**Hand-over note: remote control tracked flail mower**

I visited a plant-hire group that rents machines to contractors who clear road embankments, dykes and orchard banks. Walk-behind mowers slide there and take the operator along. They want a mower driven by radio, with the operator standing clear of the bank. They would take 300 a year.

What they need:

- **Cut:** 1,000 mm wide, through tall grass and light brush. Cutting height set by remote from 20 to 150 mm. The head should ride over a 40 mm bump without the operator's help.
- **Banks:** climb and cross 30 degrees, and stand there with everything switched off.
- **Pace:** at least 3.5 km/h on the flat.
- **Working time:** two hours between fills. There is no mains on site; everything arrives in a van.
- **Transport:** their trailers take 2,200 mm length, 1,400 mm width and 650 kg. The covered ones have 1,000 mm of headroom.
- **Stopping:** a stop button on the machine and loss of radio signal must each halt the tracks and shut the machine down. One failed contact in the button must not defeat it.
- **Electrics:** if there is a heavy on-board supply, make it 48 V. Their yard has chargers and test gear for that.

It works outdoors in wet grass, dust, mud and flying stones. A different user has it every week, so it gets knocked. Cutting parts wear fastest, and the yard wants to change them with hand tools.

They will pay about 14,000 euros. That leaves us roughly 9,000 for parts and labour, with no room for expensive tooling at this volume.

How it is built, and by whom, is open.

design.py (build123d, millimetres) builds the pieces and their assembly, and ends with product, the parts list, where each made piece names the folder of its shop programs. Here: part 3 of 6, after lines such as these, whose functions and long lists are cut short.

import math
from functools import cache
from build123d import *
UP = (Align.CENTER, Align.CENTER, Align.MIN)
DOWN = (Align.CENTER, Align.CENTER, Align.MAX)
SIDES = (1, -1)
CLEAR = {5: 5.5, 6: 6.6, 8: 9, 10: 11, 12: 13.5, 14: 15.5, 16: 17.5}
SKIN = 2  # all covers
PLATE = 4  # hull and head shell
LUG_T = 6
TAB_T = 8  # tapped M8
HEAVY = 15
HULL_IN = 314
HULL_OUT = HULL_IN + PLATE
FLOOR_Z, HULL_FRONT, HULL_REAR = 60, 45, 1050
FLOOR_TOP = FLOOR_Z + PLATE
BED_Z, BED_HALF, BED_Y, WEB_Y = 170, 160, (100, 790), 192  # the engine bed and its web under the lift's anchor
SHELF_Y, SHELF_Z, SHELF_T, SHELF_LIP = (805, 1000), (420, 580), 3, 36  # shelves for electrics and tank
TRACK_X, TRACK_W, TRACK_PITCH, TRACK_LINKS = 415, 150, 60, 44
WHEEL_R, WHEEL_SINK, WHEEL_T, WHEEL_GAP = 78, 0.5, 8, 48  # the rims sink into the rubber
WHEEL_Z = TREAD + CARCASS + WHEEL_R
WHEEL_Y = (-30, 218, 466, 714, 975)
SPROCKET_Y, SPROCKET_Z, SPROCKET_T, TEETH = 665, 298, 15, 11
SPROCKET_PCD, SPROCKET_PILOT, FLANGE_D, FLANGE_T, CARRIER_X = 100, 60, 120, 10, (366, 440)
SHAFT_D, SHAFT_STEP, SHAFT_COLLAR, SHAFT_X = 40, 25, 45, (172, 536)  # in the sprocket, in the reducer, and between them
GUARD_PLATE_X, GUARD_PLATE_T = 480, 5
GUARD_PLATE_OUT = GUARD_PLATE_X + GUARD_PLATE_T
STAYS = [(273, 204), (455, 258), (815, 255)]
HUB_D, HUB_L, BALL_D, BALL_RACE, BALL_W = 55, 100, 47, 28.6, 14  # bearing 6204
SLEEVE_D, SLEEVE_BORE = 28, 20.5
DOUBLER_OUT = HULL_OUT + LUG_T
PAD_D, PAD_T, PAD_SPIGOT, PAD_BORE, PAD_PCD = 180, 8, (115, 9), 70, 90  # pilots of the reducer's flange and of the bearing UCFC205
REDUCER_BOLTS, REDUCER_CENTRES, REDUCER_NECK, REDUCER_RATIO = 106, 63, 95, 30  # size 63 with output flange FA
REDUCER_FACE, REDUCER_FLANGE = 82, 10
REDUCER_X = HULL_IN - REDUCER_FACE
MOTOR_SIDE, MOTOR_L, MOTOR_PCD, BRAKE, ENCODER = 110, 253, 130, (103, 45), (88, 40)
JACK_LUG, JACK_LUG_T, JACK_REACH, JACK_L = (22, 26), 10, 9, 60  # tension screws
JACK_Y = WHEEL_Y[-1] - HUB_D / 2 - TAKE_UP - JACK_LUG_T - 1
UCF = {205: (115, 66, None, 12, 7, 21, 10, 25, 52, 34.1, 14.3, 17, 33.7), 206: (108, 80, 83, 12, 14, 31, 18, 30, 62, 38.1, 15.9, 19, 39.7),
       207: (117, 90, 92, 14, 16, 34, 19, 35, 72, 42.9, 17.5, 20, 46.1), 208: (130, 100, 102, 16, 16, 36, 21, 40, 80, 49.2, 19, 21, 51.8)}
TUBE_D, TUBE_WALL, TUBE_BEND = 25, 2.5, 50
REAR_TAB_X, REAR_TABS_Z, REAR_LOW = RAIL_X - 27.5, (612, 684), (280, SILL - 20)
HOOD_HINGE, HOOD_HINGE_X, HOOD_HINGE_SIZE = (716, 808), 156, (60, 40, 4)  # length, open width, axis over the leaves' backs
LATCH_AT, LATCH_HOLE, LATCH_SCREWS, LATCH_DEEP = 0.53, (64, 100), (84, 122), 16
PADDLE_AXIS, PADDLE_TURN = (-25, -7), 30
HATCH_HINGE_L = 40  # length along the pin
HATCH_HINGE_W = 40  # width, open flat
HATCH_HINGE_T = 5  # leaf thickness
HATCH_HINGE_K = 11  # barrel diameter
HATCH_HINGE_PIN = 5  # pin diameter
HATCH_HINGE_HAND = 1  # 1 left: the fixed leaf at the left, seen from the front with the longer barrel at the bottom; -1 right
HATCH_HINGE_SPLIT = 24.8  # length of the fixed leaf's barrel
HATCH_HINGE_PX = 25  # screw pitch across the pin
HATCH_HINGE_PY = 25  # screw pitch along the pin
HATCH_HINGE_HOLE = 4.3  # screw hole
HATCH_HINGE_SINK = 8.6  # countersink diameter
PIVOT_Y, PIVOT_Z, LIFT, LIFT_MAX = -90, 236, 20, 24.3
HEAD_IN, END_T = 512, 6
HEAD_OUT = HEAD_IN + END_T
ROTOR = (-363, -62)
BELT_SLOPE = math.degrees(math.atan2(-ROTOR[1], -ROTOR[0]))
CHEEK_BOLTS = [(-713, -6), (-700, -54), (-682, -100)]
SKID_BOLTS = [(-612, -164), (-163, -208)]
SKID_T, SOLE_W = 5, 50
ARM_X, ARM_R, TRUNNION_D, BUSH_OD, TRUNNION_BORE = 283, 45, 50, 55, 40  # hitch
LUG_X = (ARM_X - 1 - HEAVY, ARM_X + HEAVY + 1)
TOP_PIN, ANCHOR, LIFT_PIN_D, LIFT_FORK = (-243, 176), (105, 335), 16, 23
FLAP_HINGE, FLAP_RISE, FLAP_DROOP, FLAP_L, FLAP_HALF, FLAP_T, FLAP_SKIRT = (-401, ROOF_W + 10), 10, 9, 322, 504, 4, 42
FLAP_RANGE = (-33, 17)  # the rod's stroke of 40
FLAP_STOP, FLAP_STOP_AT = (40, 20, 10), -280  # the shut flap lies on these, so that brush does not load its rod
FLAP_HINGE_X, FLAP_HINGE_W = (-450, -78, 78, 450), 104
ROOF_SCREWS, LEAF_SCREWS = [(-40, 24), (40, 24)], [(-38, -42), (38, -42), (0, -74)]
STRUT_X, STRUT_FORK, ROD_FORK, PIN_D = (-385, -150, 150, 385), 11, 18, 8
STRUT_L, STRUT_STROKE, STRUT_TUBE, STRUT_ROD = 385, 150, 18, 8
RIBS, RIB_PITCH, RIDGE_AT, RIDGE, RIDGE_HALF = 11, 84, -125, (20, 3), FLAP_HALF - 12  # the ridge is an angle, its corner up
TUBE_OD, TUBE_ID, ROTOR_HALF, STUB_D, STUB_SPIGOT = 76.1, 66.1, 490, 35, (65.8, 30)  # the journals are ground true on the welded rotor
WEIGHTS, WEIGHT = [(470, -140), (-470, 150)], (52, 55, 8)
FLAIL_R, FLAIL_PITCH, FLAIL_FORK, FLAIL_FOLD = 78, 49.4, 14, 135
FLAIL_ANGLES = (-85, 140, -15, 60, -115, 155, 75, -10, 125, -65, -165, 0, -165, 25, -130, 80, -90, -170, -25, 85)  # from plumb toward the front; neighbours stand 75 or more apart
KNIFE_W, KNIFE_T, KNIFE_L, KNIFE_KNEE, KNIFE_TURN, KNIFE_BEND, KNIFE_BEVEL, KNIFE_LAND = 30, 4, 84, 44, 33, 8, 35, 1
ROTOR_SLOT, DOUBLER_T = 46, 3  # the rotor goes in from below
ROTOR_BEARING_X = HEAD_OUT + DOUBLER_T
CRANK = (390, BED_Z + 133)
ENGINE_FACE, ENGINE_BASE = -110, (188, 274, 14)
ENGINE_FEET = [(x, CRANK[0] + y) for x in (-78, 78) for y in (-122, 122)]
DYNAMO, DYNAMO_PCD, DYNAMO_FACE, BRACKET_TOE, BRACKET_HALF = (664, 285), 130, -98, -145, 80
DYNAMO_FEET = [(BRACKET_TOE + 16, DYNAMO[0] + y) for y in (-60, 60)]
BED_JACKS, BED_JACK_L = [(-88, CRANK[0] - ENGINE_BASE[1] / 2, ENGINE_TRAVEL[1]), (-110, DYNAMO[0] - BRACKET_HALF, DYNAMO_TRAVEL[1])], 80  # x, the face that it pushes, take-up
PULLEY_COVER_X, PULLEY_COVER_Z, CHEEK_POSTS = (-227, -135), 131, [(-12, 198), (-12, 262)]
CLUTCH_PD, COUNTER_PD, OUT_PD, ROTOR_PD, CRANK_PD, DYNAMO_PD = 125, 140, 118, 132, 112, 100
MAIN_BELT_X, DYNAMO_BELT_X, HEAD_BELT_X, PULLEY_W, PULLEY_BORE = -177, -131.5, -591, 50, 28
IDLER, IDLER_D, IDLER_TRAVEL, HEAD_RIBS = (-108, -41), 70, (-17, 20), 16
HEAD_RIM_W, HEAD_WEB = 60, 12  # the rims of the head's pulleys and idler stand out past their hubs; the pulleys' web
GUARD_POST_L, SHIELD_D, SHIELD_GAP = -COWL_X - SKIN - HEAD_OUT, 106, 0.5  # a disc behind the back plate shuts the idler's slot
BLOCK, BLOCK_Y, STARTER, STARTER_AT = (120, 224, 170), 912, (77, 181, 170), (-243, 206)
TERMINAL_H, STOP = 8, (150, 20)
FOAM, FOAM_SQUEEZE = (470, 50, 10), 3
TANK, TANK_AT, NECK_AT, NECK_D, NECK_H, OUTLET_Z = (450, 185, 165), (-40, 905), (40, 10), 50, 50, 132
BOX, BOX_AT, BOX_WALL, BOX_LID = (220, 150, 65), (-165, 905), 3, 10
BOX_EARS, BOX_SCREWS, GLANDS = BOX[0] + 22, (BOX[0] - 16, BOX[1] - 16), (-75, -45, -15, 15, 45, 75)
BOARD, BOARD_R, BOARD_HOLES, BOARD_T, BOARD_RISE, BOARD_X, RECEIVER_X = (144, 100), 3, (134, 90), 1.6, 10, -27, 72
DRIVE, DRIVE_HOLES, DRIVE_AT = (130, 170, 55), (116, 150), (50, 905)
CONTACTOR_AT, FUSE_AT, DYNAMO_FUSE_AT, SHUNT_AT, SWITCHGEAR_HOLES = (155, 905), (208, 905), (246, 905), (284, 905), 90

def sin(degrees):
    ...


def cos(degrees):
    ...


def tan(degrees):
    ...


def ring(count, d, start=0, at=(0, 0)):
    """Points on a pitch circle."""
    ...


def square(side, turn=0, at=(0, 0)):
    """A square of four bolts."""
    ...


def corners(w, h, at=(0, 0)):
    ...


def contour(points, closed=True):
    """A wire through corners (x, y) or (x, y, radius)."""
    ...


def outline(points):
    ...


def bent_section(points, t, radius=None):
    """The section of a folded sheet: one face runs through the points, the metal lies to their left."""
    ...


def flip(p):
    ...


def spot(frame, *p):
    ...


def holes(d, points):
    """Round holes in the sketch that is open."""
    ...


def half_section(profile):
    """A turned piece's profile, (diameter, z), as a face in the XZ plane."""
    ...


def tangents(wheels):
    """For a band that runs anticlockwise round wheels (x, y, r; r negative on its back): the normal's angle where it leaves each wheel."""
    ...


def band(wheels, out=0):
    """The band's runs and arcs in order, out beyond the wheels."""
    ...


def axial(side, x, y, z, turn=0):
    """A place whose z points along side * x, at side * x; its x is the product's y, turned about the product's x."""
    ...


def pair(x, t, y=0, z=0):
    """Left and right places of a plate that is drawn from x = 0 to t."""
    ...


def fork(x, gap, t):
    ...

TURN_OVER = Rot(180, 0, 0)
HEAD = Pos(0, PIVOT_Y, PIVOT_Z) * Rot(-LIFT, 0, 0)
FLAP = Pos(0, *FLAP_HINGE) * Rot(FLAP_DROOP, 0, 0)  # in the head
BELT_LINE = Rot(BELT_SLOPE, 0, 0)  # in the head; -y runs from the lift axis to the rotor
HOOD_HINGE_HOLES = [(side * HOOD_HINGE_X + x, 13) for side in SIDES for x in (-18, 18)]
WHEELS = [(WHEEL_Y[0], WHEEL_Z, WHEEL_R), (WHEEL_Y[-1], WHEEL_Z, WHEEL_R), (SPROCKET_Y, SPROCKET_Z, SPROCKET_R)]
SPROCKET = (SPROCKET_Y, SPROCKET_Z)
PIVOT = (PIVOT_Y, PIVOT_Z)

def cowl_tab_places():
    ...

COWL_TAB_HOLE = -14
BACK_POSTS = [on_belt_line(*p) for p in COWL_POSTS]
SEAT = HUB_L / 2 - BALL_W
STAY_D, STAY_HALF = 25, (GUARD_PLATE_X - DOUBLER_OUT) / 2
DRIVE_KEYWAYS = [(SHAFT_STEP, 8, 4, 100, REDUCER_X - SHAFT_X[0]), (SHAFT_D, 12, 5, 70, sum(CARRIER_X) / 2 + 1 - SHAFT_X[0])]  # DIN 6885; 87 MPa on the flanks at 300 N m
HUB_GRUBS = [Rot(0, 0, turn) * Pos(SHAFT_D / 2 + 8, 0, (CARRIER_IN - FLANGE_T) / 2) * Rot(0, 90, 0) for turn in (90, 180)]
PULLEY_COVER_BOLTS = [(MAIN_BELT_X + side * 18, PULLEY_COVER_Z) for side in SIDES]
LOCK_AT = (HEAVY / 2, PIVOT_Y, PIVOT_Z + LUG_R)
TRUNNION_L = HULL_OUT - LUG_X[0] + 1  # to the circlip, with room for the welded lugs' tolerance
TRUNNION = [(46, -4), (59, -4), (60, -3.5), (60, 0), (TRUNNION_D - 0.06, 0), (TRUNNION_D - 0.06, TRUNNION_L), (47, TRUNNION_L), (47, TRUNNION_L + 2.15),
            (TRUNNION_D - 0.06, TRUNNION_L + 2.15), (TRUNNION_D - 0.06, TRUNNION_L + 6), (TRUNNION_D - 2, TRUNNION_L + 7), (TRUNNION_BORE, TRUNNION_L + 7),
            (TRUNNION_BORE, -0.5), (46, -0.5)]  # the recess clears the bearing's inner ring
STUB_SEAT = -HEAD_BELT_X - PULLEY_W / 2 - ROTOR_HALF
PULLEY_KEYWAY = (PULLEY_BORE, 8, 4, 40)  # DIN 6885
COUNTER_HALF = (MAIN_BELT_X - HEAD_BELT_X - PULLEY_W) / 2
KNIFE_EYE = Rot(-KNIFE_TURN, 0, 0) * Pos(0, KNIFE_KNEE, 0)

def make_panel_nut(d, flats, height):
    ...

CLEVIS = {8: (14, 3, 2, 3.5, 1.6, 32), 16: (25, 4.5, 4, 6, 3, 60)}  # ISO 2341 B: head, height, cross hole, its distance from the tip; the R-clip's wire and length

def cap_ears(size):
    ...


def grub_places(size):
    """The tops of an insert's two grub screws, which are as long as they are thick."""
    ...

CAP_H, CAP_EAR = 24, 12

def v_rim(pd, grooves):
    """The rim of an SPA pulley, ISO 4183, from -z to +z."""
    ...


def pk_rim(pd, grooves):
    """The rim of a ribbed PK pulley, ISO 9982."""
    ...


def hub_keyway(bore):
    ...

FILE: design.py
@cache
def make_ribbed_pulley(pd):
    rim = pk_rim(pd, HEAD_RIBS)
    under_rim = min(d for d, _ in rim) - 12
    dish = [(under_rim, HEAD_RIM_W / 2), (under_rim - 2, HEAD_WEB / 2), (50, HEAD_WEB / 2), (48, PULLEY_W / 2), (PULLEY_BORE, PULLEY_W / 2)]
    with BuildPart() as pulley:
        revolve(half_section([*((d, -z) for d, z in dish[::-1]), *rim, *dish]), Axis.Z)
        hub_keyway(PULLEY_BORE)
    return pulley.part


SPA, PK = (15, 5, (3.2, 6.5), (-7.25, 2.9)), (3.56, 2.8, (0.22, 1.58), (-2.2, 0.7))  # belts: pitch of the ribs, back, and a rib's root and tip (height, half width)


@cache
def make_belt(wheels, ribs, section=SPA):
    """A banded or ribbed belt round wheels of (x, y, pitch radius)."""
    path, (pitch, back, root, tip) = Wire(band(wheels)), section
    start, angle = band(wheels)[1] @ 0.5, tangents(wheels)[0]
    teeth = [(up, pitch * (k - (ribs - 1) / 2) + way * z) for k in range(ribs) for (up, z), way in ((root, -1), (tip, -1), (tip, 1), (root, 1))]
    with BuildPart() as belt:
        with BuildSketch(Plane(start, x_dir=(cos(angle), sin(angle), 0), z_dir=(sin(angle), -cos(angle), 0))):
            add(outline([(back, teeth[0][1]), *teeth, (back, teeth[-1][1])]))
        sweep(path=path)
    return belt.part


MAIN_BELT = ((*PIVOT, COUNTER_PD / 2), (*CRANK, CLUTCH_PD / 2))
DYNAMO_BELT = ((*CRANK, CRANK_PD / 2), (*DYNAMO, DYNAMO_PD / 2))
HEAD_BELT = ((0, 0, OUT_PD / 2), (*ROTOR, ROTOR_PD / 2), (*IDLER, -IDLER_D / 2 - PK[1]))
IDLER_SEAT = GUARD_POST_L - SHIELD_GAP  # from the end plate
IDLER_SLEEVE = -HEAD_BELT_X + PULLEY_W / 2 - HEAD_OUT + 1


@cache
def make_idler_sleeve():
    with BuildPart() as sleeve:
        start = IDLER_SLEEVE - PULLEY_W - 1.2
        revolve(half_section([(12.3, IDLER_SEAT), (20, IDLER_SEAT), (20, start - 4), (27, start - 4), (27, start), (20, start), (20, IDLER_SLEEVE - 0.8), (27, IDLER_SLEEVE - 0.8), (27, IDLER_SLEEVE),
                              (12.3, IDLER_SLEEVE)]), Axis.Z)
    return sleeve.part


@cache
def make_idler():
    bore, recess = 20.1, IDLER_D - 10
    end = [(IDLER_D, HEAD_RIM_W / 2), (recess, HEAD_RIM_W / 2), (recess, PULLEY_W / 2), (bore, PULLEY_W / 2)]
    with BuildPart() as idler:
        revolve(half_section([*((d, -z) for d, z in end[::-1]), *end]), Axis.Z)
    return idler.part



CRANK_D, CRANK_END, CLUTCH_END, THROTTLE_Z = 25.4, -232, -240, 162
FUEL_PUMP = Rot(-45, 0, 0) * Pos(0, 0, 282)  # on the rear valve cover
MUFFLER, MUFFLER_D, MUFFLER_Y = (-193, 600 - CRANK[1]), 124, (178 - CRANK[0], 600 - CRANK[0])
PORTS, PORT_FLANGE, MUFFLER_STAY = [Rot(bank, 0, 0) * axial(-1, 66, 0, 223) for bank in (45, -45)], (76, 34, 8), axial(-1, -ENGINE_FACE, 22, 78)
MUFFLER_SEATS = [*(port * Pos(side * 28, 0, 0) for port in PORTS for side in SIDES), MUFFLER_STAY]


@cache
def make_engine():
    drop = BED_Z - CRANK[1]
    with BuildPart() as engine:
        with BuildSketch(Plane.YZ):
            Circle(98)
        extrude(amount=-ENGINE_FACE, both=True)
        with Locations((0, 0, drop)):
            Box(ENGINE_BASE[0], 156, -drop, align=UP)
            Box(*ENGINE_BASE, align=UP)
        for bank in (45, -45):
            with Locations(Rot(bank, 0, 0)):
                Cylinder(48, 200, align=UP)
                with Locations(*((0, 0, z) for z in range(116, 197, 16))):  # cooling fins
                    Box(128, 122, 5, align=UP)
                with Locations((0, 0, 200)):
                    Box(132, 118, 46, align=UP)
            with BuildSketch(Plane(Rot(bank, 0, 0) * Pos(0, 0, 246))):  # valve cover
                RectangleRounded(116, 100, 16)
            extrude(amount=36, taper=12)
        with Locations((-50, -124, 0)):  # starter
            Cylinder(34, 110, rotation=(0, 90, 0), align=UP)
        with Locations(FUEL_PUMP):  # driven by the crankcase's pulses
            Cylinder(26, 24, align=UP)
            with Locations((0, 0, 12)):
                Cylinder(4, 40, rotation=(0, 90, 0), align=UP)
                Cylinder(4, 40, rotation=(0, -90, 0), align=UP)
        with Locations((-20, 80, -35)):  # oil filter
            Cylinder(34, 75, rotation=(-90, 0, 0), align=UP)
        with Locations((0, 0, 90)):  # carburettor
            Box(80, 64, 135, align=UP)
        with Locations((40, 0, THROTTLE_Z)):  # throttle actuator
            Box(26, 40, 30, align=(Align.MIN, Align.CENTER, Align.CENTER))
        Cylinder(20.05, 300, rotation=(0, 90, 0), mode=Mode.SUBTRACT)
        with Locations(*((x, y - CRANK[0], drop) for x, y in ENGINE_FEET)):
            Cylinder(CLEAR[10] / 2, ENGINE_BASE[2], align=UP, mode=Mode.SUBTRACT)
        with Locations(*MUFFLER_SEATS):
            Hole(8 / 2, 24)
    return engine.part


@cache
def make_engine_shroud():
    half = [(100, -125, 40), (160, 66, 20), (196, 146, 15), (112, 225, 15)]
    with BuildPart() as shroud:
        with BuildSketch(Plane.YZ.offset(-ENGINE_FACE)):
            add(outline(half + [flip(p) for p in half[::-1]]))
        extrude(amount=105)
        chamfer(shroud.faces().sort_by(Axis.X)[-1].edges(), 12)
        with Locations((-ENGINE_FACE, 0, 0)):
            Cylinder(112, 122, rotation=(0, 90, 0), align=UP)
            Cylinder(108, 118, rotation=(0, 90, 0), align=UP, mode=Mode.SUBTRACT)
        with BuildSketch(Plane.YZ.offset(118 - ENGINE_FACE)):  # fan grille
            for r in range(102, 30, -14):
                Circle(r)
                Circle(r - 8, mode=Mode.SUBTRACT)
            with PolarLocations(0, 3):
                Rectangle(230, 6, mode=Mode.SUBTRACT)
        extrude(amount=4, mode=Mode.SUBTRACT)
        with BuildSketch(Plane.XY.offset(225)):  # air cleaner
            with Locations((55, 0)):
                RectangleRounded(280, 216, 36)
        extrude(amount=100, taper=8)
        fillet(shroud.faces().sort_by(Axis.Z)[-1].edges(), 16)
    return shroud.part


@cache
def make_muffler():
    d, (front, rear) = MUFFLER_D, MUFFLER_Y
    with BuildPart() as muffler:
        place = Pos(MUFFLER[0], front, MUFFLER[1]) * Rot(90, 0, 0)
        revolve(place * half_section([(0, front - rear), (d, front - rear, 8), (d, 3, 2), (d - 8, 3), (d - 12, 0), (0, 0)]), Axis(place))
        revolve(place * half_section([(0, 0), (42, 0), (42, 24), (62, 46), (62, 58), (54, 58), (54, 55), (0, 57)]), Axis(place))
        for r in (30, 44):  # two pressed ribs over it
            revolve(place * Rot(0, 0, 55) * half_section([(2 * r - 7, 0), (2 * r + 7, 0), (2 * r, 4, 2)]), Axis(place), 70)
        with Locations(*(place * Rot(0, 0, a) * Pos(d / 2, 0, -z) for a in (20, 55, 90, 125, 160) for z in range(55, 400, 80))):  # slots of the heat shield
            Box(3, 7, 46, mode=Mode.SUBTRACT)
        with Locations(*(place * Rot(0, 0, a) * Pos(d / 2 - 1, 0, -z) * Rot(0, 90, 0) for a in (37, 143) for z in (18, rear - front - 18))):  # its screws
            Cylinder(5, 5, align=UP)
        for port in PORTS:  # headers and their flanges
            x, y, z = port.position
            with BuildSketch(Plane(port)):
                Circle(15)
            sweep(path=Plane.XZ.offset(-y) * contour([(x, z), (MUFFLER[0], z, 45), (MUFFLER[0], MUFFLER[1] - d / 2 + 8)], closed=False))
            with BuildSketch(Plane(port)):
                SlotOverall(*PORT_FLANGE[:2])
            extrude(amount=PORT_FLANGE[2])
        x, y, z = MUFFLER_STAY.position
        with BuildSketch(Plane.XZ.offset(-y)):  # stay to the crankcase
            add(bent_section([(x, z - 13), (x, MUFFLER[1] - 100), (MUFFLER[0] + 30, MUFFLER[1] - 44)], PLATE))
        extrude(amount=18, both=True)
        with Locations(*MUFFLER_SEATS):
            Cylinder(CLEAR[8] / 2, PORT_FLANGE[2], align=UP, mode=Mode.SUBTRACT)
    return muffler.part


def keyed_shaft(profile, key):
    """A bought shaft with its key, (width, top, from, to), on the +x side."""
    with BuildPart() as shaft:
        revolve(half_section(profile), Axis.Z)
        with Locations((key[1] / 2, 0, key[2])):
            Box(key[1], key[0], key[3] - key[2], align=UP)
    return shaft.part


@cache
def make_crankshaft():
    shoulder = -DYNAMO_BELT_X - 17.5
    with BuildPart() as crank:
        add(keyed_shaft([(0, -215), (200, -215), (200, -140), (40, -140), (40, shoulder), (CRANK_D, shoulder), (CRANK_D, -CRANK_END), (0, -CRANK_END)], (6.35, CRANK_D / 2 + 2.8, shoulder + 3, -CRANK_END - 3)))
        with Locations((0, 0, -CRANK_END)):
            Hole(10 / 2, 32)
    return crank.part


CLUTCH_START = -DYNAMO_BELT_X + 17.5


@cache
def make_clutch_hub():
    with BuildPart() as hub:
        revolve(half_section([(CRANK_D, CLUTCH_START), (40, CLUTCH_START), (40, 208), (147.6, 208), (147.6, 236), (60, 236), (60, -CLUTCH_END), (CRANK_D, -CLUTCH_END)]), Axis.Z)
        hub_keyway(CRANK_D)
        with Locations((0, 0, 200)):
            hub_keyway(CRANK_D)
    return hub.part


@cache
def make_clutch_drum():
    rim = [(d, z - MAIN_BELT_X) for d, z in v_rim(CLUTCH_PD, 3)]
    with BuildPart() as drum:
        revolve(half_section([(40.1, rim[0][1]), *rim, (156, rim[-1][1]), (156, 238), (147.7, 238), (147.7, 207), (40.1, 207)]), Axis.Z)
    return drum.part


DYNAMO_D, DYNAMO_L, DYNAMO_SEAT = 176, 150, DYNAMO_FACE - DYNAMO_BELT_X - 17.5


@cache
def make_generator():
    with BuildPart() as case:
        Cylinder(DYNAMO_D / 2, DYNAMO_L - 30, align=DOWN)
        with Locations((0, 0, -60)), PolarLocations(DYNAMO_D / 2, 24):  # cooling ribs
            Box(14, 8, 90, mode=Mode.SUBTRACT)
        with Locations((0, 0, 30 - DYNAMO_L)):  # rectifier and regulator, with its two studs
            Cylinder(70, 30, align=DOWN)
        with Locations(*((x, 0, -DYNAMO_L) for x in (-25, 25))):
            Cylinder(6, 10, align=DOWN)
        revolve(half_section([(0, 0), (35.1, 0), (35.1, -18), (111, -18), (111, -102), (0, -102)]), Axis.Z, mode=Mode.SUBTRACT)
        with Locations(*ring(4, DYNAMO_PCD, 45)):
            Hole(8 / 2, 16)
    return case.part


@cache
def make_generator_rotor():
    end = DYNAMO_SEAT + 34
    with BuildPart() as rotor:
        add(keyed_shaft([(0, -101.9), (110, -101.9), (110, -18.1), (35, -18.1), (35, DYNAMO_SEAT), (CRANK_D, DYNAMO_SEAT), (CRANK_D, end), (0, end)], (6.35, CRANK_D / 2 + 2.8, DYNAMO_SEAT + 2, end - 2)))
        with Locations((0, 0, end)):
            Hole(10 / 2, 28)
    return rotor.part


WORM_WHEEL = [(40, -56), (40, -15), (100, -15), (100, 15), (40, 15), (40, 56)]
WORM = [(0, -58), (25, -58), (25, 52), (32, 52), (32, REDUCER_NECK - 2)]

@cache
def make_reducer(side):
    with BuildPart() as case:
        with BuildSketch(Plane.YZ):
            add(outline([(-72, -72, 40), (102, -72, 14), (102, 72, 14), (-72, 72, 40)]))
        extrude(amount=51, both=True)
        with Locations(*((x, 100, 0) for x in range(-36, 37, 18))):  # cooling ribs
            Box(9, 12, 110, mode=Mode.SUBTRACT)
        with Locations((0, REDUCER_CENTRES, 60)):
            Cylinder(34, REDUCER_NECK - 70, align=UP)
        with BuildSketch(Plane.XY.offset(REDUCER_NECK)):
            with Locations((0, REDUCER_CENTRES)):
                RectangleRounded(MOTOR_SIDE, MOTOR_SIDE, 6)
            holes(8, ring(4, MOTOR_PCD, 45, (0, REDUCER_CENTRES)))
        extrude(amount=-10)
        output = axial(side, 0, 0, 0)
        back, recess = REDUCER_FACE - REDUCER_FLANGE, REDUCER_FACE - 6
        revolve(output * half_section([(0, 50), (114, 50), (114, back), (PAD_D, back), (PAD_D, REDUCER_FACE), (PAD_SPIGOT[0], REDUCER_FACE), (PAD_SPIGOT[0], recess), (106, recess), (106, 60), (0, 60)]), Axis.X)
        with Locations(*(output * Pos(*p, REDUCER_FACE) for p in square(REDUCER_BOLTS))):
            Hole(CLEAR[10] / 2, REDUCER_FLANGE)
        revolve(output * half_section([(0, -70), (40.1, -70), (40.1, -15.1), (102, -15.1), (102, 15.1), (40.1, 15.1), (40.1, 70), (0, 70)]), Axis.X, mode=Mode.SUBTRACT)
        worm = Pos(0, REDUCER_CENTRES, 0)
        revolve(worm * half_section([(0, -58.1), (25.1, -58.1), (25.1, 51.9), (32.1, 51.9), (32.1, REDUCER_NECK), (0, REDUCER_NECK)]), Axis(worm), mode=Mode.SUBTRACT)
    return case.part


@cache
def make_worm_wheel():
    with BuildPart() as wheel:
        revolve(half_section([(SHAFT_STEP, -56), *WORM_WHEEL, (SHAFT_STEP, 56)]), Axis.Z)
        with Locations((7.9, 0, 0)):
            Box(15.8, 8, 112, mode=Mode.SUBTRACT)
    return wheel.part


@cache
def make_worm():
    with BuildPart() as worm:
        revolve(half_section([*WORM, (19, REDUCER_NECK - 2), (19, REDUCER_NECK - 41), (0, REDUCER_NECK - 41)]), Axis.Z)
        with Locations((6.15, 0, REDUCER_NECK - 41)):
            Box(12.3, 6, 41, align=UP, mode=Mode.SUBTRACT)
    return worm.part


SOCKETS = {"power": (MOTOR_SIDE / 2, MOTOR_L - 45, 22), "brake": (BRAKE[0] / 2, MOTOR_L + BRAKE[1] / 2, 14), "encoder": (ENCODER[0] / 2, MOTOR_L + BRAKE[1] + ENCODER[1] / 2, 18)}  # out, up, size


def socket(name):
    out, z, d = SOCKETS[name]
    with Locations((0, out - 2, z)):
        Cylinder(d / 2, 10, rotation=(-90, 0, 0), align=UP)


@cache
def make_motor():
    with BuildPart() as motor:
        with BuildSketch():
            RectangleRounded(MOTOR_SIDE, MOTOR_SIDE, 6)
            holes(CLEAR[8], ring(4, MOTOR_PCD, 45))
        extrude(amount=12)
        with BuildSketch(Plane.XY.offset(12)):
            Rectangle(MOTOR_SIDE, MOTOR_SIDE)
            with Locations(*corners(MOTOR_SIDE, MOTOR_SIDE)):
                RectangleRounded(42, 42, 8, mode=Mode.SUBTRACT)
        extrude(amount=MOTOR_L - 12)
        socket("power")
        revolve(half_section([(0, 0), (20.1, 0), (20.1, 24.9), (61, 24.9), (61, MOTOR_L - 24.9), (20.1, MOTOR_L - 24.9), (20.1, MOTOR_L), (0, MOTOR_L)]), Axis.Z, mode=Mode.SUBTRACT)
    return motor.part


@cache
def make_motor_brake():  # springs close it on the rotor's tail; the encoder's cap is on top
    with BuildPart() as brake:
        with Locations((0, 0, MOTOR_L)):
            Cylinder(BRAKE[0] / 2, BRAKE[1], align=UP)
            Cylinder(ENCODER[0] / 2, BRAKE[1] + ENCODER[1], align=UP)
            Cylinder(19.1 / 2, BRAKE[1] + 10, align=UP, mode=Mode.SUBTRACT)
        socket("brake")
        socket("encoder")
    return brake.part


@cache
def make_motor_rotor():
    with BuildPart() as rotor:
        add(keyed_shaft([(0, -40), (19, -40), (19, -2), (20, -2), (20, 25), (60, 25), (60, MOTOR_L - 25), (20, MOTOR_L - 25), (20, MOTOR_L), (19, MOTOR_L),
                         (19, MOTOR_L + BRAKE[1]), (0, MOTOR_L + BRAKE[1])], (6, 12, -37, -5)))
    return rotor.part


# ---------------------------------------------------------------- bought: rods, struts, hinges and latch

def eye(d, hole, width, neck):
    """A flat eye at the origin, its pin along x and its neck up z."""
    with BuildPart() as part:
        with BuildSketch(Plane.YZ):
            Circle(d / 2)
            Rectangle(0.75 * d, neck, align=(Align.CENTER, Align.MIN))
            holes(hole, [(0, 0)])
        extrude(amount=width / 2, both=True)
    return part.part


@cache
def make_strut_tube():
    end = STRUT_L - STRUT_STROKE - 23
    with BuildPart() as tube:
        add(eye(16, 8.1, 10, 21))
        revolve(half_section([(0, 20), (STRUT_TUBE, 20, 3), (STRUT_TUBE, end - 14), (STRUT_TUBE - 1.5, end - 12), (STRUT_TUBE, end - 10), (STRUT_TUBE, end, 2), (STRUT_ROD + 0.1, end),
                              (STRUT_ROD + 0.1, end - 14), (14, end - 14), (14, end - 22 - STRUT_STROKE), (0, end - 22 - STRUT_STROKE)]), Axis.Z)
    return tube.part


@cache
def make_strut_rod():
    piston = STRUT_STROKE + 37
    with BuildPart() as rod:
        add(eye(16, 8.1, 10, 20))
        revolve(half_section([(0, 19), (STRUT_ROD, 19), (STRUT_ROD, piston), (13.9, piston), (13.9, piston + 8), (0, piston + 8)]), Axis.Z)
    return rod.part


@cache
def make_flap_rod_tube():
    with BuildPart() as tube:
        add(eye(20, 8.1, 16, 31))
        revolve(half_section([(0, 30), (36, 30, 3), (36, 140), (35, 141), (36, 142), (36, 250), (39, 250), (39, 260), (20.1, 260), (20.1, 150), (0, 150)]), Axis.Z)
    return tube.part


@cache
def make_flap_rod_ram():
    with BuildPart() as ram:
        add(eye(22, 8.1, 16, 24))
        revolve(half_section([(0, 20), (14, 20), (14, 48), (20, 52), (20, 160), (0, 160)]), Axis.Z)
    return ram.part


PUMP_AT = 66


@cache
def make_lift_cylinder():
    with BuildPart() as unit:
        add(eye(38, 16.1, 21, 62))  # its neck keeps the body off the anchor's lugs
        revolve(half_section([(0, 60), (50, 60, 4), (50, 280), (54, 280), (54, 292), (25.1, 292), (25.1, 130), (0, 130)]), Axis.Z)
        with BuildSketch(Plane.XY.offset(62)):  # pump block and reservoir
            with Locations((0, -PUMP_AT + 16)):
                RectangleRounded(80, 112, 8)
        extrude(amount=60)
        pump = Pos(0, -PUMP_AT, 122)
        revolve(pump * half_section([(0, 0), (76, 0), (76, 118, 6), (36, 118), (32, 124), (0, 124)]), Axis(pump))
        with Locations((0, -PUMP_AT / 2, 122)):
            Box(20, 22, 100, align=UP)
    return unit.part


@cache
def make_lift_ram():
    with BuildPart() as ram:
        add(eye(42, 16.1, 21, 50))
        revolve(half_section([(0, 46), (20, 46), (20, 58), (25, 60), (25, 225), (0, 225)]), Axis.Z)
    return ram.part


@cache
def make_flap_hinge_base():
    half = FLAP_HINGE_W / 2
    with BuildPart() as base:
        with BuildSketch(Plane.YZ):
            Circle(8)
            Polygon((0, -FLAP_RISE), (36, -FLAP_RISE), (36, 4 - FLAP_RISE), (12, 4 - FLAP_RISE), (0, 4), align=None)
        extrude(amount=half, both=True)
        Box(FLAP_HINGE_W - 48, 80, 30, mode=Mode.SUBTRACT)
        Cylinder(4, FLAP_HINGE_W, rotation=(0, 90, 0))
        with Locations(*ROOF_SCREWS):
            Hole(CLEAR[6] / 2)
    return base.part


@cache
def make_flap_hinge_leaf():
    half, tongue = FLAP_HINGE_W / 2, FLAP_HINGE_W / 2 - 24.2
    side = [(tongue, 0), (tongue, -10), (half, -10), (half, -54, 4), (16, -88, 4)]
    with BuildPart() as leaf:
        with BuildSketch(Plane.XY.offset(-FLAP_RISE)):
            add(outline(side + [flip(p) for p in side[::-1]]))
        extrude(amount=3)
        with Locations(*((*p, 3 - FLAP_RISE) for p in LEAF_SCREWS)):
            CounterSinkHole(CLEAR[5] / 2, 2.24 * 5 / 2, 3, 90)
        Cylinder(8, 2 * tongue, rotation=(0, 90, 0))
        Cylinder(4.05, 2 * tongue, rotation=(0, 90, 0), mode=Mode.SUBTRACT)
    return leaf.part


@cache
def make_hood_hinge(moving):
    length, width, rise = HOOD_HINGE_SIZE
    way = -1 if moving else 1
    with BuildPart() as leaf:
        with BuildSketch(Plane.YZ):
            Circle(rise - 0.2)
            add(outline([(0, -rise), (way * width / 2, -rise), (way * width / 2, 2 - rise), (0, 2 - rise)]))
        extrude(amount=length / 2, both=True)
        with Locations(*([(-length / 3, 0, 0), (length / 3, 0, 0)] if moving else [(0, 0, 0)])):
            Box(length / 3 + 0.2, 2 * rise + 1, 2 * rise + 1, mode=Mode.SUBTRACT)
        Cylinder(1.8 + 0.05 * moving, length, rotation=(0, 90, 0), mode=Mode.SUBTRACT if moving else Mode.ADD)
        with Locations(*((x - HOOD_HINGE_X, way * y) for x, y in HOOD_HINGE_HOLES[:2])):
            Hole(CLEAR[5] / 2)
    return leaf.part


def hatch_hinge_helper(side, low, high):
    """A leaf whose barrel reaches from low to high along the pin."""
    inner = HATCH_HINGE_K / 2 + 0.3
    with BuildPart() as leaf:
        with Locations((side * (HATCH_HINGE_W / 2 + inner) / 2, 0, HATCH_HINGE_T / 2)):
            Box(HATCH_HINGE_W / 2 - inner, HATCH_HINGE_L, HATCH_HINGE_T)
        fillet(leaf.edges().filter_by(Axis.Z).sort_by(lambda e: side * e.center().X)[-2:], 3)
        chamfer(leaf.faces().sort_by(Axis.Z)[-1].edges().sort_by(lambda e: side * e.center().X)[1:], 0.6)
        with Locations((side * (inner + 0.1) / 2, (low + high) / 2, HATCH_HINGE_T / 2)):
            Box(inner + 0.1, high - low, HATCH_HINGE_T)
        with Locations(Location((0, (low + high) / 2, HATCH_HINGE_K / 2), (90, 0, 0))):
            Cylinder(HATCH_HINGE_K / 2, high - low)
            Cylinder(HATCH_HINGE_PIN / 2 + 0.02, high - low, mode=Mode.SUBTRACT)
        with Locations((side * HATCH_HINGE_PX / 2, -HATCH_HINGE_PY / 2, HATCH_HINGE_T), (side * HATCH_HINGE_PX / 2, HATCH_HINGE_PY / 2, HATCH_HINGE_T)):
            CounterSinkHole(HATCH_HINGE_HOLE / 2, HATCH_HINGE_SINK / 2, counter_sink_angle=90)
    return leaf.part


def make_hatch_hinge_fixed_leaf():
    return hatch_hinge_helper(-HATCH_HINGE_HAND, -HATCH_HINGE_L / 2, HATCH_HINGE_SPLIT - HATCH_HINGE_L / 2)


def make_hatch_hinge_moving_leaf():
    return hatch_hinge_helper(HATCH_HINGE_HAND, HATCH_HINGE_SPLIT - HATCH_HINGE_L / 2 + 0.2, HATCH_HINGE_L / 2)


def make_hatch_hinge_pin():
    with BuildPart() as pin:
        with Locations(Location((0, 0, HATCH_HINGE_K / 2), (90, 0, 0))):
            Cylinder(HATCH_HINGE_PIN / 2, HATCH_HINGE_L - 1)  # held in the fixed leaf; the moving one rubs on it
    return pin.part


@cache
def make_latch_pan():
    w, h = LATCH_HOLE
    with BuildPart() as pan:
        with BuildSketch():
            RectangleRounded(LATCH_SCREWS[0] + 16, LATCH_SCREWS[1] + 16, 8)
            holes(CLEAR[5], corners(*LATCH_SCREWS))
        extrude(amount=2)
        with BuildSketch(Plane.XY.offset(5)):
            RectangleRounded(w + 8, h + 8, 11)
        extrude(amount=-3)
        with BuildSketch():
            RectangleRounded(w - 1, h - 1, 8)
        extrude(amount=-LATCH_DEEP)
        with BuildSketch(Plane.XY.offset(5)):
            RectangleRounded(w - 5, h - 5, 6)
        extrude(amount=-LATCH_DEEP - 3, mode=Mode.SUBTRACT)
        swing = 2.5 / cos(PADDLE_TURN) + (LATCH_DEEP + PADDLE_AXIS[1]) * tan(PADDLE_TURN)  # the slot's ends stop the hook
        with Locations((0, PADDLE_AXIS[0] - 2.5, -LATCH_DEEP)):
            Box(16.4, 2.5 + swing, 2, align=(Align.CENTER, Align.MIN, Align.MIN), mode=Mode.SUBTRACT)
        with Locations((0, *PADDLE_AXIS)):
            Cylinder(2, w - 3, rotation=(0, 90, 0))
    return pan.part


@cache
def make_latch_paddle():
    y, z = PADDLE_AXIS
    with BuildPart() as paddle:
        with BuildSketch(Plane.YZ):
            add(outline([(y - 4.5, z - 4.5, 4), (y + 6, z - 4.5), (y + 6, z + 1), (y + 58, z + 1), (y + 58, z + 4.5, 2), (y - 4.5, z + 4.5, 4)]))
        extrude(amount=LATCH_HOLE[0] / 2 - 2.7, both=True)
        with BuildSketch(Plane.YZ):
            add(outline([(y + 2.5, z), (y - 2.5, z), (y - 2.5, -22), (y + 6, -32), (y + 6, -43), (y - 7, -43), (y - 7, -45), (y + 5, -51), (y + 11, -51), (y + 11, -30), (y + 2.5, -20)]))
        extrude(amount=8, both=True)
        with Locations((0, y, z)):
            Cylinder(2.05, LATCH_HOLE[0], rotation=(0, 90, 0), mode=Mode.SUBTRACT)
    return paddle.part



def terminals(size):
    return [(12.5 - size[0] / 2, way * (size[1] / 2 - 12.5)) if size is STARTER else (0, way * (size[1] / 2 - 22)) for way in SIDES]


@cache
def make_battery(size):
    with BuildPart() as battery:
        Box(*size, align=UP)
        chamfer(battery.edges().filter_by(Axis.Z), 3)
        with Locations(*((*p, size[2]) for p in terminals(size))):
            Cylinder(7, TERMINAL_H, align=UP)
    return battery.part


@cache
def make_battery_pad():
    with BuildPart() as pad:
        Box(*FOAM, align=UP)
    return pad.part


@cache
def make_grommet(hole):
    with BuildPart() as grommet:
        revolve(half_section([(hole - 4, 2), (hole + 4, 2, 0.8), (hole + 4, 0), (hole, 0), (hole, -SKIN), (hole + 4, -SKIN), (hole + 4, -SKIN - 2, 0.8), (hole - 4, -SKIN - 2)]), Axis.Z)
    return grommet.part


DRIVE_TERMINALS = [11.5 * k for k in range(-4, 5)]


@cache
def make_servo_drive():
    with BuildPart() as drive:
        with BuildSketch():
            RectangleRounded(*DRIVE[:2], 5)
            holes(CLEAR[5], corners(*DRIVE_HOLES))
        extrude(amount=4)
        Box(DRIVE[0] - 6, DRIVE_HOLES[1] - 20, DRIVE[2], align=UP)
        with Locations(*((x, 0, DRIVE[2]) for x in range(-50, 51, 10))):
            Box(6, DRIVE[1], 24, mode=Mode.SUBTRACT)
        with Locations(*((x, 10 - DRIVE_HOLES[1] / 2, 26) for x in DRIVE_TERMINALS)):
            Cylinder(5, 6, rotation=(90, 0, 0), align=UP)
    return drive.part


def switchgear_base(width, screws=SWITCHGEAR_HOLES):
    with BuildSketch() as base:
        RectangleRounded(width, screws + 16, 6)
        holes(CLEAR[5], [(0, side * screws / 2) for side in SIDES])
    return base.sketch


@cache
def make_contactor():
    with BuildPart() as contactor:
        extrude(switchgear_base(40), amount=4)
        Cylinder(28, 62, align=UP)
        with Locations((0, -14, 62), (0, 14, 62)):
            Cylinder(6, 10, align=UP)
    return contactor.part


@cache
def make_fuse_holder(size):
    width, length, height, stud, screws = size
    with BuildPart() as holder:
        extrude(switchgear_base(width, screws), amount=4)
        Box(width, length, height, align=UP)
        with Locations((0, -stud, height), (0, stud, height)):
            Cylinder(6, 10, align=UP)
    return holder.part


RECEIVER, RECEIVER_HOLES, GLAND_Z, GLAND_BORE = (36, 56, 18), 68, 42, 11
BOARD_POSTS = corners(*BOARD_HOLES, (BOARD_X, 0))
RECEIVER_POSTS = [(RECEIVER_X, side * RECEIVER_HOLES / 2) for side in SIDES]


@cache
def make_control_box():
    w, d, h = BOX
    with BuildPart() as box:
        with BuildSketch():
            SlotCenterToCenter(BOX_EARS, 20)
            holes(CLEAR[5], [(side * BOX_EARS / 2, 0) for side in SIDES])
        extrude(amount=4)
        with BuildSketch():
            RectangleRounded(w, d, 8)
        extrude(amount=h)
        with BuildSketch(Plane.XY.offset(BOX_WALL)):
            Rectangle(w - 2 * BOX_WALL, d - 2 * BOX_WALL)
            with Locations(*corners(w, d)):
                RectangleRounded(28, 28, 6, mode=Mode.SUBTRACT)
        extrude(amount=h, mode=Mode.SUBTRACT)
        with Locations(*BOARD_POSTS, *RECEIVER_POSTS):
            Cylinder(3.5, BOARD_RISE, align=UP)
        with Locations(*((*p, BOARD_RISE) for p in BOARD_POSTS + RECEIVER_POSTS)):
            Hole(3 / 2, 8)
        with Locations(*((*p, h) for p in corners(*BOX_SCREWS))):
            Hole(4 / 2, 12)
        with Locations(*(Pos(x, way * d / 2, GLAND_Z) * Rot(-90 * way, 0, 0) for way in SIDES for x in GLANDS)):
            Cylinder(10, 12, align=UP)
            Cylinder(GLAND_BORE / 2, 30, mode=Mode.SUBTRACT)
    return box.part


@cache
def make_control_lid():
    with BuildPart() as lid:
        with BuildSketch():
            RectangleRounded(*BOX[:2], 8)
            holes(4.5, corners(*BOX_SCREWS))
        extrude(amount=BOX_LID)
        with BuildSketch():
            RectangleRounded(BOX[0] - 30, BOX[1] - 30, 6)
        extrude(amount=BOX_LID - BOX_WALL, mode=Mode.SUBTRACT)
    return lid.part


@cache
def make_receiver():
    with BuildPart() as receiver:
        with BuildSketch():
            RectangleRounded(RECEIVER[0], RECEIVER_HOLES + 10, 4)
            holes(3.4, [(0, side * RECEIVER_HOLES / 2) for side in SIDES])
        extrude(amount=2)
        Box(*RECEIVER, align=UP)
    return receiver.part


PANEL_PARTS = {  # profiles; the panel's outer face is z = 0
    "stop head": [(0, -16), (22, -16), (22, 0), (29.5, 0), (29.5, 11), (20, 11), (20, 20), (40, 20), (40, 39, 12), (0, 39)],
    "stop contacts": [(22, -SKIN), (38, -SKIN), (38, -47), (0, -47), (0, -18), (22, -18)],
    "pilot": [(0, -40), (18, -40), (18, -16), (22, -16), (22, 0), (29, 0), (29, 12, 5), (0, 12)],
    "aerial": [(0, -14), (6, -14), (6, 0), (24, 0), (24, 10, 4), (10, 14), (9, 45, 3), (0, 45)],
    "neck": [(NECK_D - 6, 0), (NECK_D + 8, 0), (NECK_D + 8, 2), (NECK_D, 2), (NECK_D, NECK_H), (NECK_D - 6, NECK_H)],
    "cap": [(NECK_D, NECK_H - 16), (NECK_D + 14, NECK_H - 16), (NECK_D + 14, NECK_H + 8, 4), (0, NECK_H + 8), (0, NECK_H), (NECK_D, NECK_H)],
    "pick-up": [(0, -17), (20, -17, 3), (20, 7, 3), (6, 7), (6, 17), (0, 17)]}


@cache
def make_tube_plug():  # its ribs as the tube's bore squeezes them
    bore, head, deep = TUBE_D - 2 * TUBE_WALL, 4, 13
    ribs = [(d, -2.8 * k + z) for k in range(4, 0, -1) for d, z in ((bore - 2.4, 0), (bore, 0), (bore, 0.9), (bore - 2.4, 0.9))]
    with BuildPart() as plug:
        revolve(half_section([(0, 0), (bore - 5.6, 0), (bore - 5.6, -deep), (bore - 2.4, -deep), *ribs, (bore - 2.4, 0), (TUBE_D, 0), (TUBE_D, head, 1.6), (0, head)]), Axis.Z)
    return plug.part


@cache
def make_fitting(name):
    with BuildPart() as fitting:
        revolve(half_section(PANEL_PARTS[name]), Axis.Z)
    return fitting.part


@cache
def make_fuel_cock():
    with BuildPart() as cock:
        revolve(half_section([(0, -30), (6, -30), (6, -12), (16, -12), (16, 0), (22, 0), (22, 32, 3), (8, 32), (8, 50), (0, 50)]), Axis.Z)
        add(make_panel_nut(16, 22, 8))
        with Locations((0, 0, 20)):
            Cylinder(7, 16, rotation=(-90, 0, 0), align=UP)
        with Locations((0, 16, 12)):  # lever, open
            Box(8, 6, 36, align=(Align.CENTER, Align.MIN, Align.MIN))
        Hole(2)
    return cock.part


@cache
def make_battery_switch():
    with BuildPart() as switch:
        revolve(half_section([(0, -42), (56, -42), (56, -SHELF_T), (22, -SHELF_T), (22, 14), (0, 14)]), Axis.Z)
        Box(19, 7, 42, align=UP)
        with Locations((-16, 0, -42), (16, 0, -42)):  # the 48 V pole
            Cylinder(6, 6, align=DOWN)
        with Locations((0, -18, -42), (0, 18, -42)):  # the 12 V pole
            Cylinder(4, 6, align=DOWN)
    return switch.part


LAMP_BASE = 14


@cache
def make_warning_lamp():
    with BuildPart() as lamp:
        with BuildSketch(Plane.XY.offset(LAMP_BASE)):
            SlotOverall(96, 34)
        extrude(amount=22)
        fillet(lamp.faces().sort_by(Axis.Z)[-1].edges(), 8)
    return lamp.part


@cache
def make_lamp_base():
    with BuildPart() as base:
        with BuildSketch():
            SlotOverall(84, 30)
        extrude(amount=LAMP_BASE - 6)
        with BuildSketch(Plane.XY.offset(LAMP_BASE)):
            SlotOverall(100, 38)
        extrude(amount=-6)
        Cylinder(12 / 2, 14, align=DOWN)
    return base.part


# ---------------------------------------------------------------- where each copy stands; left ones come first

def on(places, *offsets):
    return [place * offset for place in places for offset in offsets]


def at_points(points, z=0):
    return [Pos(*p, z) for p in points]


def under(points, z):
    return [Pos(*p, z) * TURN_OVER for p in points]


def through(x, points, way=1):
    """Fasteners along x on both sides; they look outward, or inward with way = -1."""
    return [axial(side * way, way * x, *p) for side in SIDES for p in points]


def facing(way, x, y, z):
    """A place whose z points along way * y."""
    return Pos(x, y, z) * Rot(-90 * way, 0, 0)


def link(a, b):
    """At the pin a, with z toward the pin b."""
    return Location(Plane(a, x_dir=(-1, 0, 0), z_dir=Vector(b) - Vector(a)))


def key_seat(shaft_d, width, depth, length, z):
    return Location(Plane((shaft_d / 2 - depth, 0, z), x_dir=(0, 0, 1), z_dir=(1, 0, 0)))


def clevis(pin, gap, t, side=1):
    """A pin through a fork, its head on this side."""
    return axial(side, side * pin[0] + gap / 2 + t, *pin[1:])


def clip_seat(d, length):
    return Pos(0, 0, CLEVIS[d][3] - length)


AT = {}

# Hull
AT["Hull side"] = pair(HULL_IN, PLATE)
AT["Axle doubler"], AT["Idler doubler"], AT["Stay doubler"] = (through(HULL_OUT, points) for points in ([(y, WHEEL_Z) for y in WHEEL_Y[:-1]], [(WHEEL_Y[-1], WHEEL_Z)], STAYS))
AT["Lift lug"] = [Pos(LUG_X[0], 0, 0), *pair(LUG_X[1], HEAVY)]
AT["Bearing lug"] = pair(LUG_X[0], HEAVY)[1:]
AT["Trunnion screw"] = on(AT["Lift lug"] + AT["Bearing lug"], Pos(*LOCK_AT[:2], PIVOT_Z + TRUNNION[4][0] / 2 + 8))
AT["Anchor lug"] = fork(0, LIFT_FORK, HEAVY)
AT["Battery stop"] = [*(Pos(side * BLOCK[0], BLOCK_Y + way * (BLOCK[1] + 1 + PLATE) / 2 + PLATE / 2, FLOOR_TOP) for side in SIDES for way in SIDES),
                      *(Pos(*STARTER_AT, FLOOR_TOP) * Rot(0, 0, 90 * side) * Pos(0, -STARTER[0] / 2 - 0.5, 0) for side in SIDES)]
TUB_BOLTS = [*(facing(-1, x, HULL_FRONT, z) for x, z in PULLEY_COVER_BOLTS), *(facing(1, side * REAR_LOW[0], HULL_REAR, REAR_LOW[1]) for side in SIDES)]
AT["Tub bolt"], AT["Weld nut"] = on(TUB_BOLTS, Pos(0, 0, SKIN)), on(TUB_BOLTS, Pos(0, 0, -PLATE) * TURN_OVER)
AT["Tension lug"] = [Location(Plane((side * x, JACK_Y, WHEEL_Z), x_dir=(side * way, 0, 0), z_dir=(0, 1, 0)))
                     for x, way in ((DOUBLER_OUT + JACK_REACH, 1), (GUARD_PLATE_X - JACK_REACH, -1)) for side in SIDES]
AT["Tension screw"] = on(AT["Tension lug"], Pos(0, 0, WHEEL_Y[-1] - SLEEVE_D / 2 - JACK_L - JACK_Y) * TURN_OVER)

# Undercarriage
WHEEL_AT = through(TRACK_X, [(y, WHEEL_Z) for y in WHEEL_Y])
MESH = tangents(WHEELS)[1]  # a tooth stands in the track's first hole
DRIVEN = [axial(side, 0, *SPROCKET, MESH) for side in SIDES]
AT["Wheel hub"] = AT["Axle"] = WHEEL_AT
AT["Wheel disc"] = on(WHEEL_AT, Pos(0, 0, WHEEL_GAP / 2), TURN_OVER * Pos(0, 0, WHEEL_GAP / 2))
AT["Wheel bearing inner"] = AT["Wheel bearing outer"] = on(WHEEL_AT, TURN_OVER * Pos(0, 0, SEAT), Pos(0, 0, SEAT))
AT["Inner sleeve"], AT["Outer sleeve"] = on(WHEEL_AT, TURN_OVER * Pos(0, 0, HUB_L / 2)), on(WHEEL_AT, Pos(0, 0, HUB_L / 2))
AT["Stay"] = through(DOUBLER_OUT + STAY_HALF, STAYS)
AT["Inner nut"], AT["Outer nut"] = (through(x, [(y, WHEEL_Z) for y in WHEEL_Y] + STAYS, way) for x, way in ((HULL_IN, -1), (GUARD_PLATE_OUT, 1)))
AT["Track"] = [axial(1, side * TRACK_X, 0, 0) for side in SIDES]
AT["Worm wheel"], AT["Drive shaft"] = on(DRIVEN, Pos(0, 0, REDUCER_X)), on(DRIVEN, Pos(0, 0, SHAFT_X[0]))
AT["Reducer key"], AT["Sprocket key"] = (on(AT["Drive shaft"], key_seat(*slot)) for slot in DRIVE_KEYWAYS)
AT["Sprocket"] = AT["Sprocket hub"] = on(DRIVEN, Pos(0, 0, TRACK_X - SPROCKET_T / 2))
AT["Hub screw"] = on(AT["Sprocket hub"], *HUB_GRUBS)
AT["Sprocket bolt"] = on(AT["Sprocket"], *at_points(ring(4, SPROCKET_PCD, 45), SPROCKET_T))
AT["Worm"] = [Pos(side * REDUCER_X, SPROCKET_Y + REDUCER_CENTRES, SPROCKET_Z) for side in SIDES]
AT["Track motor rotor"] = on(AT["Worm"], Pos(0, 0, REDUCER_NECK))
AT["Track motor"] = AT["Track brake"] = [at * Rot(0, 0, 90 * side) for at, side in zip(AT["Track motor rotor"], SIDES)]
AT["Motor bolt"] = on(AT["Track motor"], *at_points(ring(4, MOTOR_PCD, 45), 12))
AT["Drive pad"] = through(HULL_OUT, [SPROCKET])
AT["Reducer bolt"] = on(AT["Drive pad"], *at_points(square(REDUCER_BOLTS), PAD_T))
AT["Reducer nut"] = on(AT["Drive pad"], *under(square(REDUCER_BOLTS), -PLATE - REDUCER_FLANGE))
AT["Shaft bearing"] = AT["Shaft bearing insert"] = on(AT["Drive pad"], Pos(0, 0, PAD_T))
AT["Shaft bearing bolt"] = on(AT["Shaft bearing"], *at_points(ring(4, PAD_PCD, 45), UCF[205][4]))
AT["Journal bearing"] = AT["Journal bearing insert"] = on(through(GUARD_PLATE_OUT, [SPROCKET]), Rot(0, 0, 45))
AT["Journal bearing bolt"] = on(AT["Journal bearing"], *at_points(square(UCF[208][2]), UCF[208][4]))
AT["Journal bearing nut"] = on(AT["Journal bearing"], *under(square(UCF[208][2]), -GUARD_PLATE_T))
AT["Journal cap"] = on(AT["Journal bearing"], Pos(0, 0, UCF[208][5]))

# Head
AT["Lift arm"] = on([HEAD], *pair(ARM_X, HEAVY))
AT["Lift bush"], AT["Trunnion"] = through(ARM_X, [PIVOT]), through(LUG_X[0], [PIVOT])
AT["Circlip"] = on(AT["Trunnion"], Pos(0, 0, TRUNNION_L + 0.1))
AT["Top lug"] = on([HEAD], *fork(0, LIFT_FORK, HEAVY))
FORKS = [*fork(0, ROD_FORK, LUG_T), *(at for x in STRUT_X for at in fork(x, STRUT_FORK, LUG_T))]
AT["Roof lug"], AT["Flap lug"] = on([HEAD], *FORKS), on([HEAD * FLAP], *FORKS)
AT["Flap rib"] = [HEAD * FLAP * Pos(RIB_PITCH * (k - RIBS // 2), 0, 0) for k in range(RIBS)]
AT["Cheek"], AT["Skid side"] = on([HEAD], *pair(HEAD_IN - PLATE, PLATE)), on([HEAD], *pair(HEAD_OUT, SKID_T))
AT["Flap stop"] = on([HEAD * FLAP * Rot(FLAP_RANGE[1], 0, 0)], *pair(HEAD_IN - PLATE - FLAP_STOP[2], FLAP_STOP[2], FLAP_STOP_AT, -FLAP_RISE - FLAP_SKIRT))
AT["Cheek bolt"] = on([HEAD], *through(HEAD_IN - PLATE, CHEEK_BOLTS + SKID_BOLTS[:1], -1), *through(HEAD_IN, SKID_BOLTS[1:], -1))
AT["Cheek nut"] = on([HEAD], *through(HEAD_OUT, CHEEK_BOLTS), *through(HEAD_OUT + SKID_T, SKID_BOLTS))
AT["Flap hinge"], AT["Flap hinge leaf"] = [HEAD * Pos(x, *FLAP_HINGE) for x in FLAP_HINGE_X], [HEAD * FLAP * Pos(x, 0, 0) for x in FLAP_HINGE_X]
AT["Roof screw"], AT["Leaf screw"] = on(AT["Flap hinge"], *at_points(ROOF_SCREWS, 4 - FLAP_RISE)), on(AT["Flap hinge leaf"], *at_points(LEAF_SCREWS, 3 - FLAP_RISE))
AT["Roof nut"], AT["Leaf nut"] = on(AT["Roof screw"], Pos(0, 0, -4 - PLATE) * TURN_OVER), on(AT["Leaf screw"], Pos(0, 0, -3 - FLAP_T) * TURN_OVER)
AT["Guard tab"] = on([HEAD * BELT_LINE], *cowl_tab_places())
AT["Guard bolt"] = on(AT["Guard tab"], Pos(COWL_TAB_HOLE, 0, SKIN))
AT["Guard post"] = [*(HEAD * axial(-1, HEAD_OUT, *p) for p in BACK_POSTS), *(axial(1, -LUG_X[0], *p) for p in CHEEK_POSTS)]
AT["Post bolt"] = on(AT["Guard post"], Pos(0, 0, GUARD_POST_L + SKIN))

# Rotor
ROTOR_AT = Pos(spot(HEAD, 0, *ROTOR))
STATIONS = [ROTOR_AT * Pos(FLAIL_PITCH * (k - (len(FLAIL_ANGLES) - 1) / 2), 0, 0) * Rot(-angle, 0, 0) for k, angle in enumerate(FLAIL_ANGLES)]
FLAIL_AT = on(STATIONS, Pos(0, 0, -FLAIL_R))
HANGING = [at * Rot(max(-FLAIL_FOLD, min(FLAIL_FOLD, angle)), 0, 0) for at, angle in zip(FLAIL_AT, FLAIL_ANGLES)]
AT["Rotor lug"] = on(STATIONS, *fork(0, FLAIL_FORK, LUG_T))
AT["Balance weight"] = [ROTOR_AT * Pos(x, 0, 0) * Rot(-angle, 0, 0) for x, angle in WEIGHTS]
AT["Flail bush"] = on(FLAIL_AT, axial(1, -FLAIL_FORK / 2, 0, 0))
AT["Flail bolt"], AT["Flail nut"] = (on(FLAIL_AT, axial(side, FLAIL_FORK / 2 + LUG_T, 0, 0)) for side in (-1, 1))
AT["Straight knife"] = on(HANGING, axial(1, -KNIFE_T / 2, 0, 0))
AT["Bent knife"] = on(HANGING, *(axial(-side, -1.5 * KNIFE_T - 0.3, 0, 0, 90 + 90 * side) * KNIFE_EYE.inverse() for side in SIDES))
STUB_AT = on([ROTOR_AT], *through(ROTOR_HALF, [(0, 0)]))
AT["Slot cover"] = on([HEAD], *pair(HEAD_OUT, DOUBLER_T, *ROTOR))
AT["Rotor bearing"] = AT["Rotor bearing insert"] = [HEAD * axial(side, ROTOR_BEARING_X, *ROTOR, BELT_SLOPE) for side in SIDES]
AT["Rotor bearing bolt"] = on(AT["Rotor bearing"], *under(square(UCF[207][2]), -DOUBLER_T - END_T))
AT["Rotor bearing nut"] = on(AT["Rotor bearing"], *at_points(square(UCF[207][2]), UCF[207][4]))
AT["Rotor cap"] = on(AT["Rotor bearing"][:1], Pos(0, 0, UCF[207][5]))
AT["Cap screw"] = on(AT["Journal cap"], *at_points(cap_ears(208), CAP_EAR)) + on(AT["Rotor cap"], *at_points(cap_ears(207), CAP_EAR))

# Drive line
ENGINE_AT, CRANK_AT, DYNAMO_AT = Pos(0, *CRANK), axial(-1, 0, *CRANK), axial(-1, -DYNAMO_FACE, *DYNAMO)

COUNTER_AT, IDLER_AT = axial(-1, -(MAIN_BELT_X + HEAD_BELT_X) / 2, *PIVOT), HEAD * axial(-1, HEAD_OUT, *IDLER)
AT["Countershaft bearing"] = AT["Countershaft bearing insert"] = [axial(1, -LUG_X[0], *PIVOT), HEAD * axial(-1, HEAD_OUT, 0, 0, BELT_SLOPE)]
AT["Lug bearing bolt"], AT["Plate bearing bolt"] = (on([at], *at_points(square(UCF[206][2]), UCF[206][4])) for at in AT["Countershaft bearing"])
AT["Plate bearing nut"] = on(AT["Countershaft bearing"][1:], *under(square(UCF[206][2]), -END_T))
AT["Small grub screw"] = on(AT["Shaft bearing"], *grub_places(205)) + on(AT["Countershaft bearing"], *grub_places(206))
AT["Large grub screw"] = on(AT["Journal bearing"], *grub_places(208)) + on(AT["Rotor bearing"], *grub_places(207))
PULLEY_AT = {"counter": COUNTER_AT * TURN_OVER * Pos(0, 0, COUNTER_HALF + PULLEY_W / 2), "output": COUNTER_AT * Pos(0, 0, COUNTER_HALF + PULLEY_W / 2),
             "rotor": STUB_AT[1] * Pos(0, 0, STUB_SEAT + PULLEY_W / 2), "generator": axial(-1, -DYNAMO_BELT_X, *DYNAMO), "crank": axial(-1, -DYNAMO_BELT_X, *CRANK)}
AT["Pulley key"] = on(list(PULLEY_AT.values())[:3], key_seat(*PULLEY_KEYWAY, 0))
AT["End washer"] = [*on(list(PULLEY_AT.values())[:3], Pos(0, 0, PULLEY_W / 2)), PULLEY_AT["generator"] * Pos(0, 0, 17.5), CRANK_AT * Pos(0, 0, -CLUTCH_END)]
AT["End bolt"] = on(AT["End washer"], Pos(0, 0, 3))
AT["Engine bolt"], AT["Bracket bolt"] = under(ENGINE_FEET, BED_Z - PLATE), under(DYNAMO_FEET, BED_Z - PLATE)
AT["Muffler bolt"] = on(on([ENGINE_AT], *MUFFLER_SEATS[:-1]), Pos(0, 0, PORT_FLANGE[2])) + [ENGINE_AT * MUFFLER_STAY * Pos(0, 0, PLATE)]
AT["Bed nut"] = at_points(ENGINE_FEET, BED_Z + ENGINE_BASE[2]) + at_points(DYNAMO_FEET, BED_Z + TAB_T)
AT["Tension lug"] += [Location(Plane((x, y - BED_JACK_L + take_up + 2, BED_Z + JACK_REACH), x_dir=(0, 0, 1), z_dir=(0, 1, 0))) for x, y, take_up in BED_JACKS]
AT["Jack screw"] = [facing(-1, x, y - BED_JACK_L, BED_Z + JACK_REACH) for x, y, _ in BED_JACKS]
AT["Generator bolt"] = on([DYNAMO_AT], *at_points(ring(4, DYNAMO_PCD, 45), TAB_T))
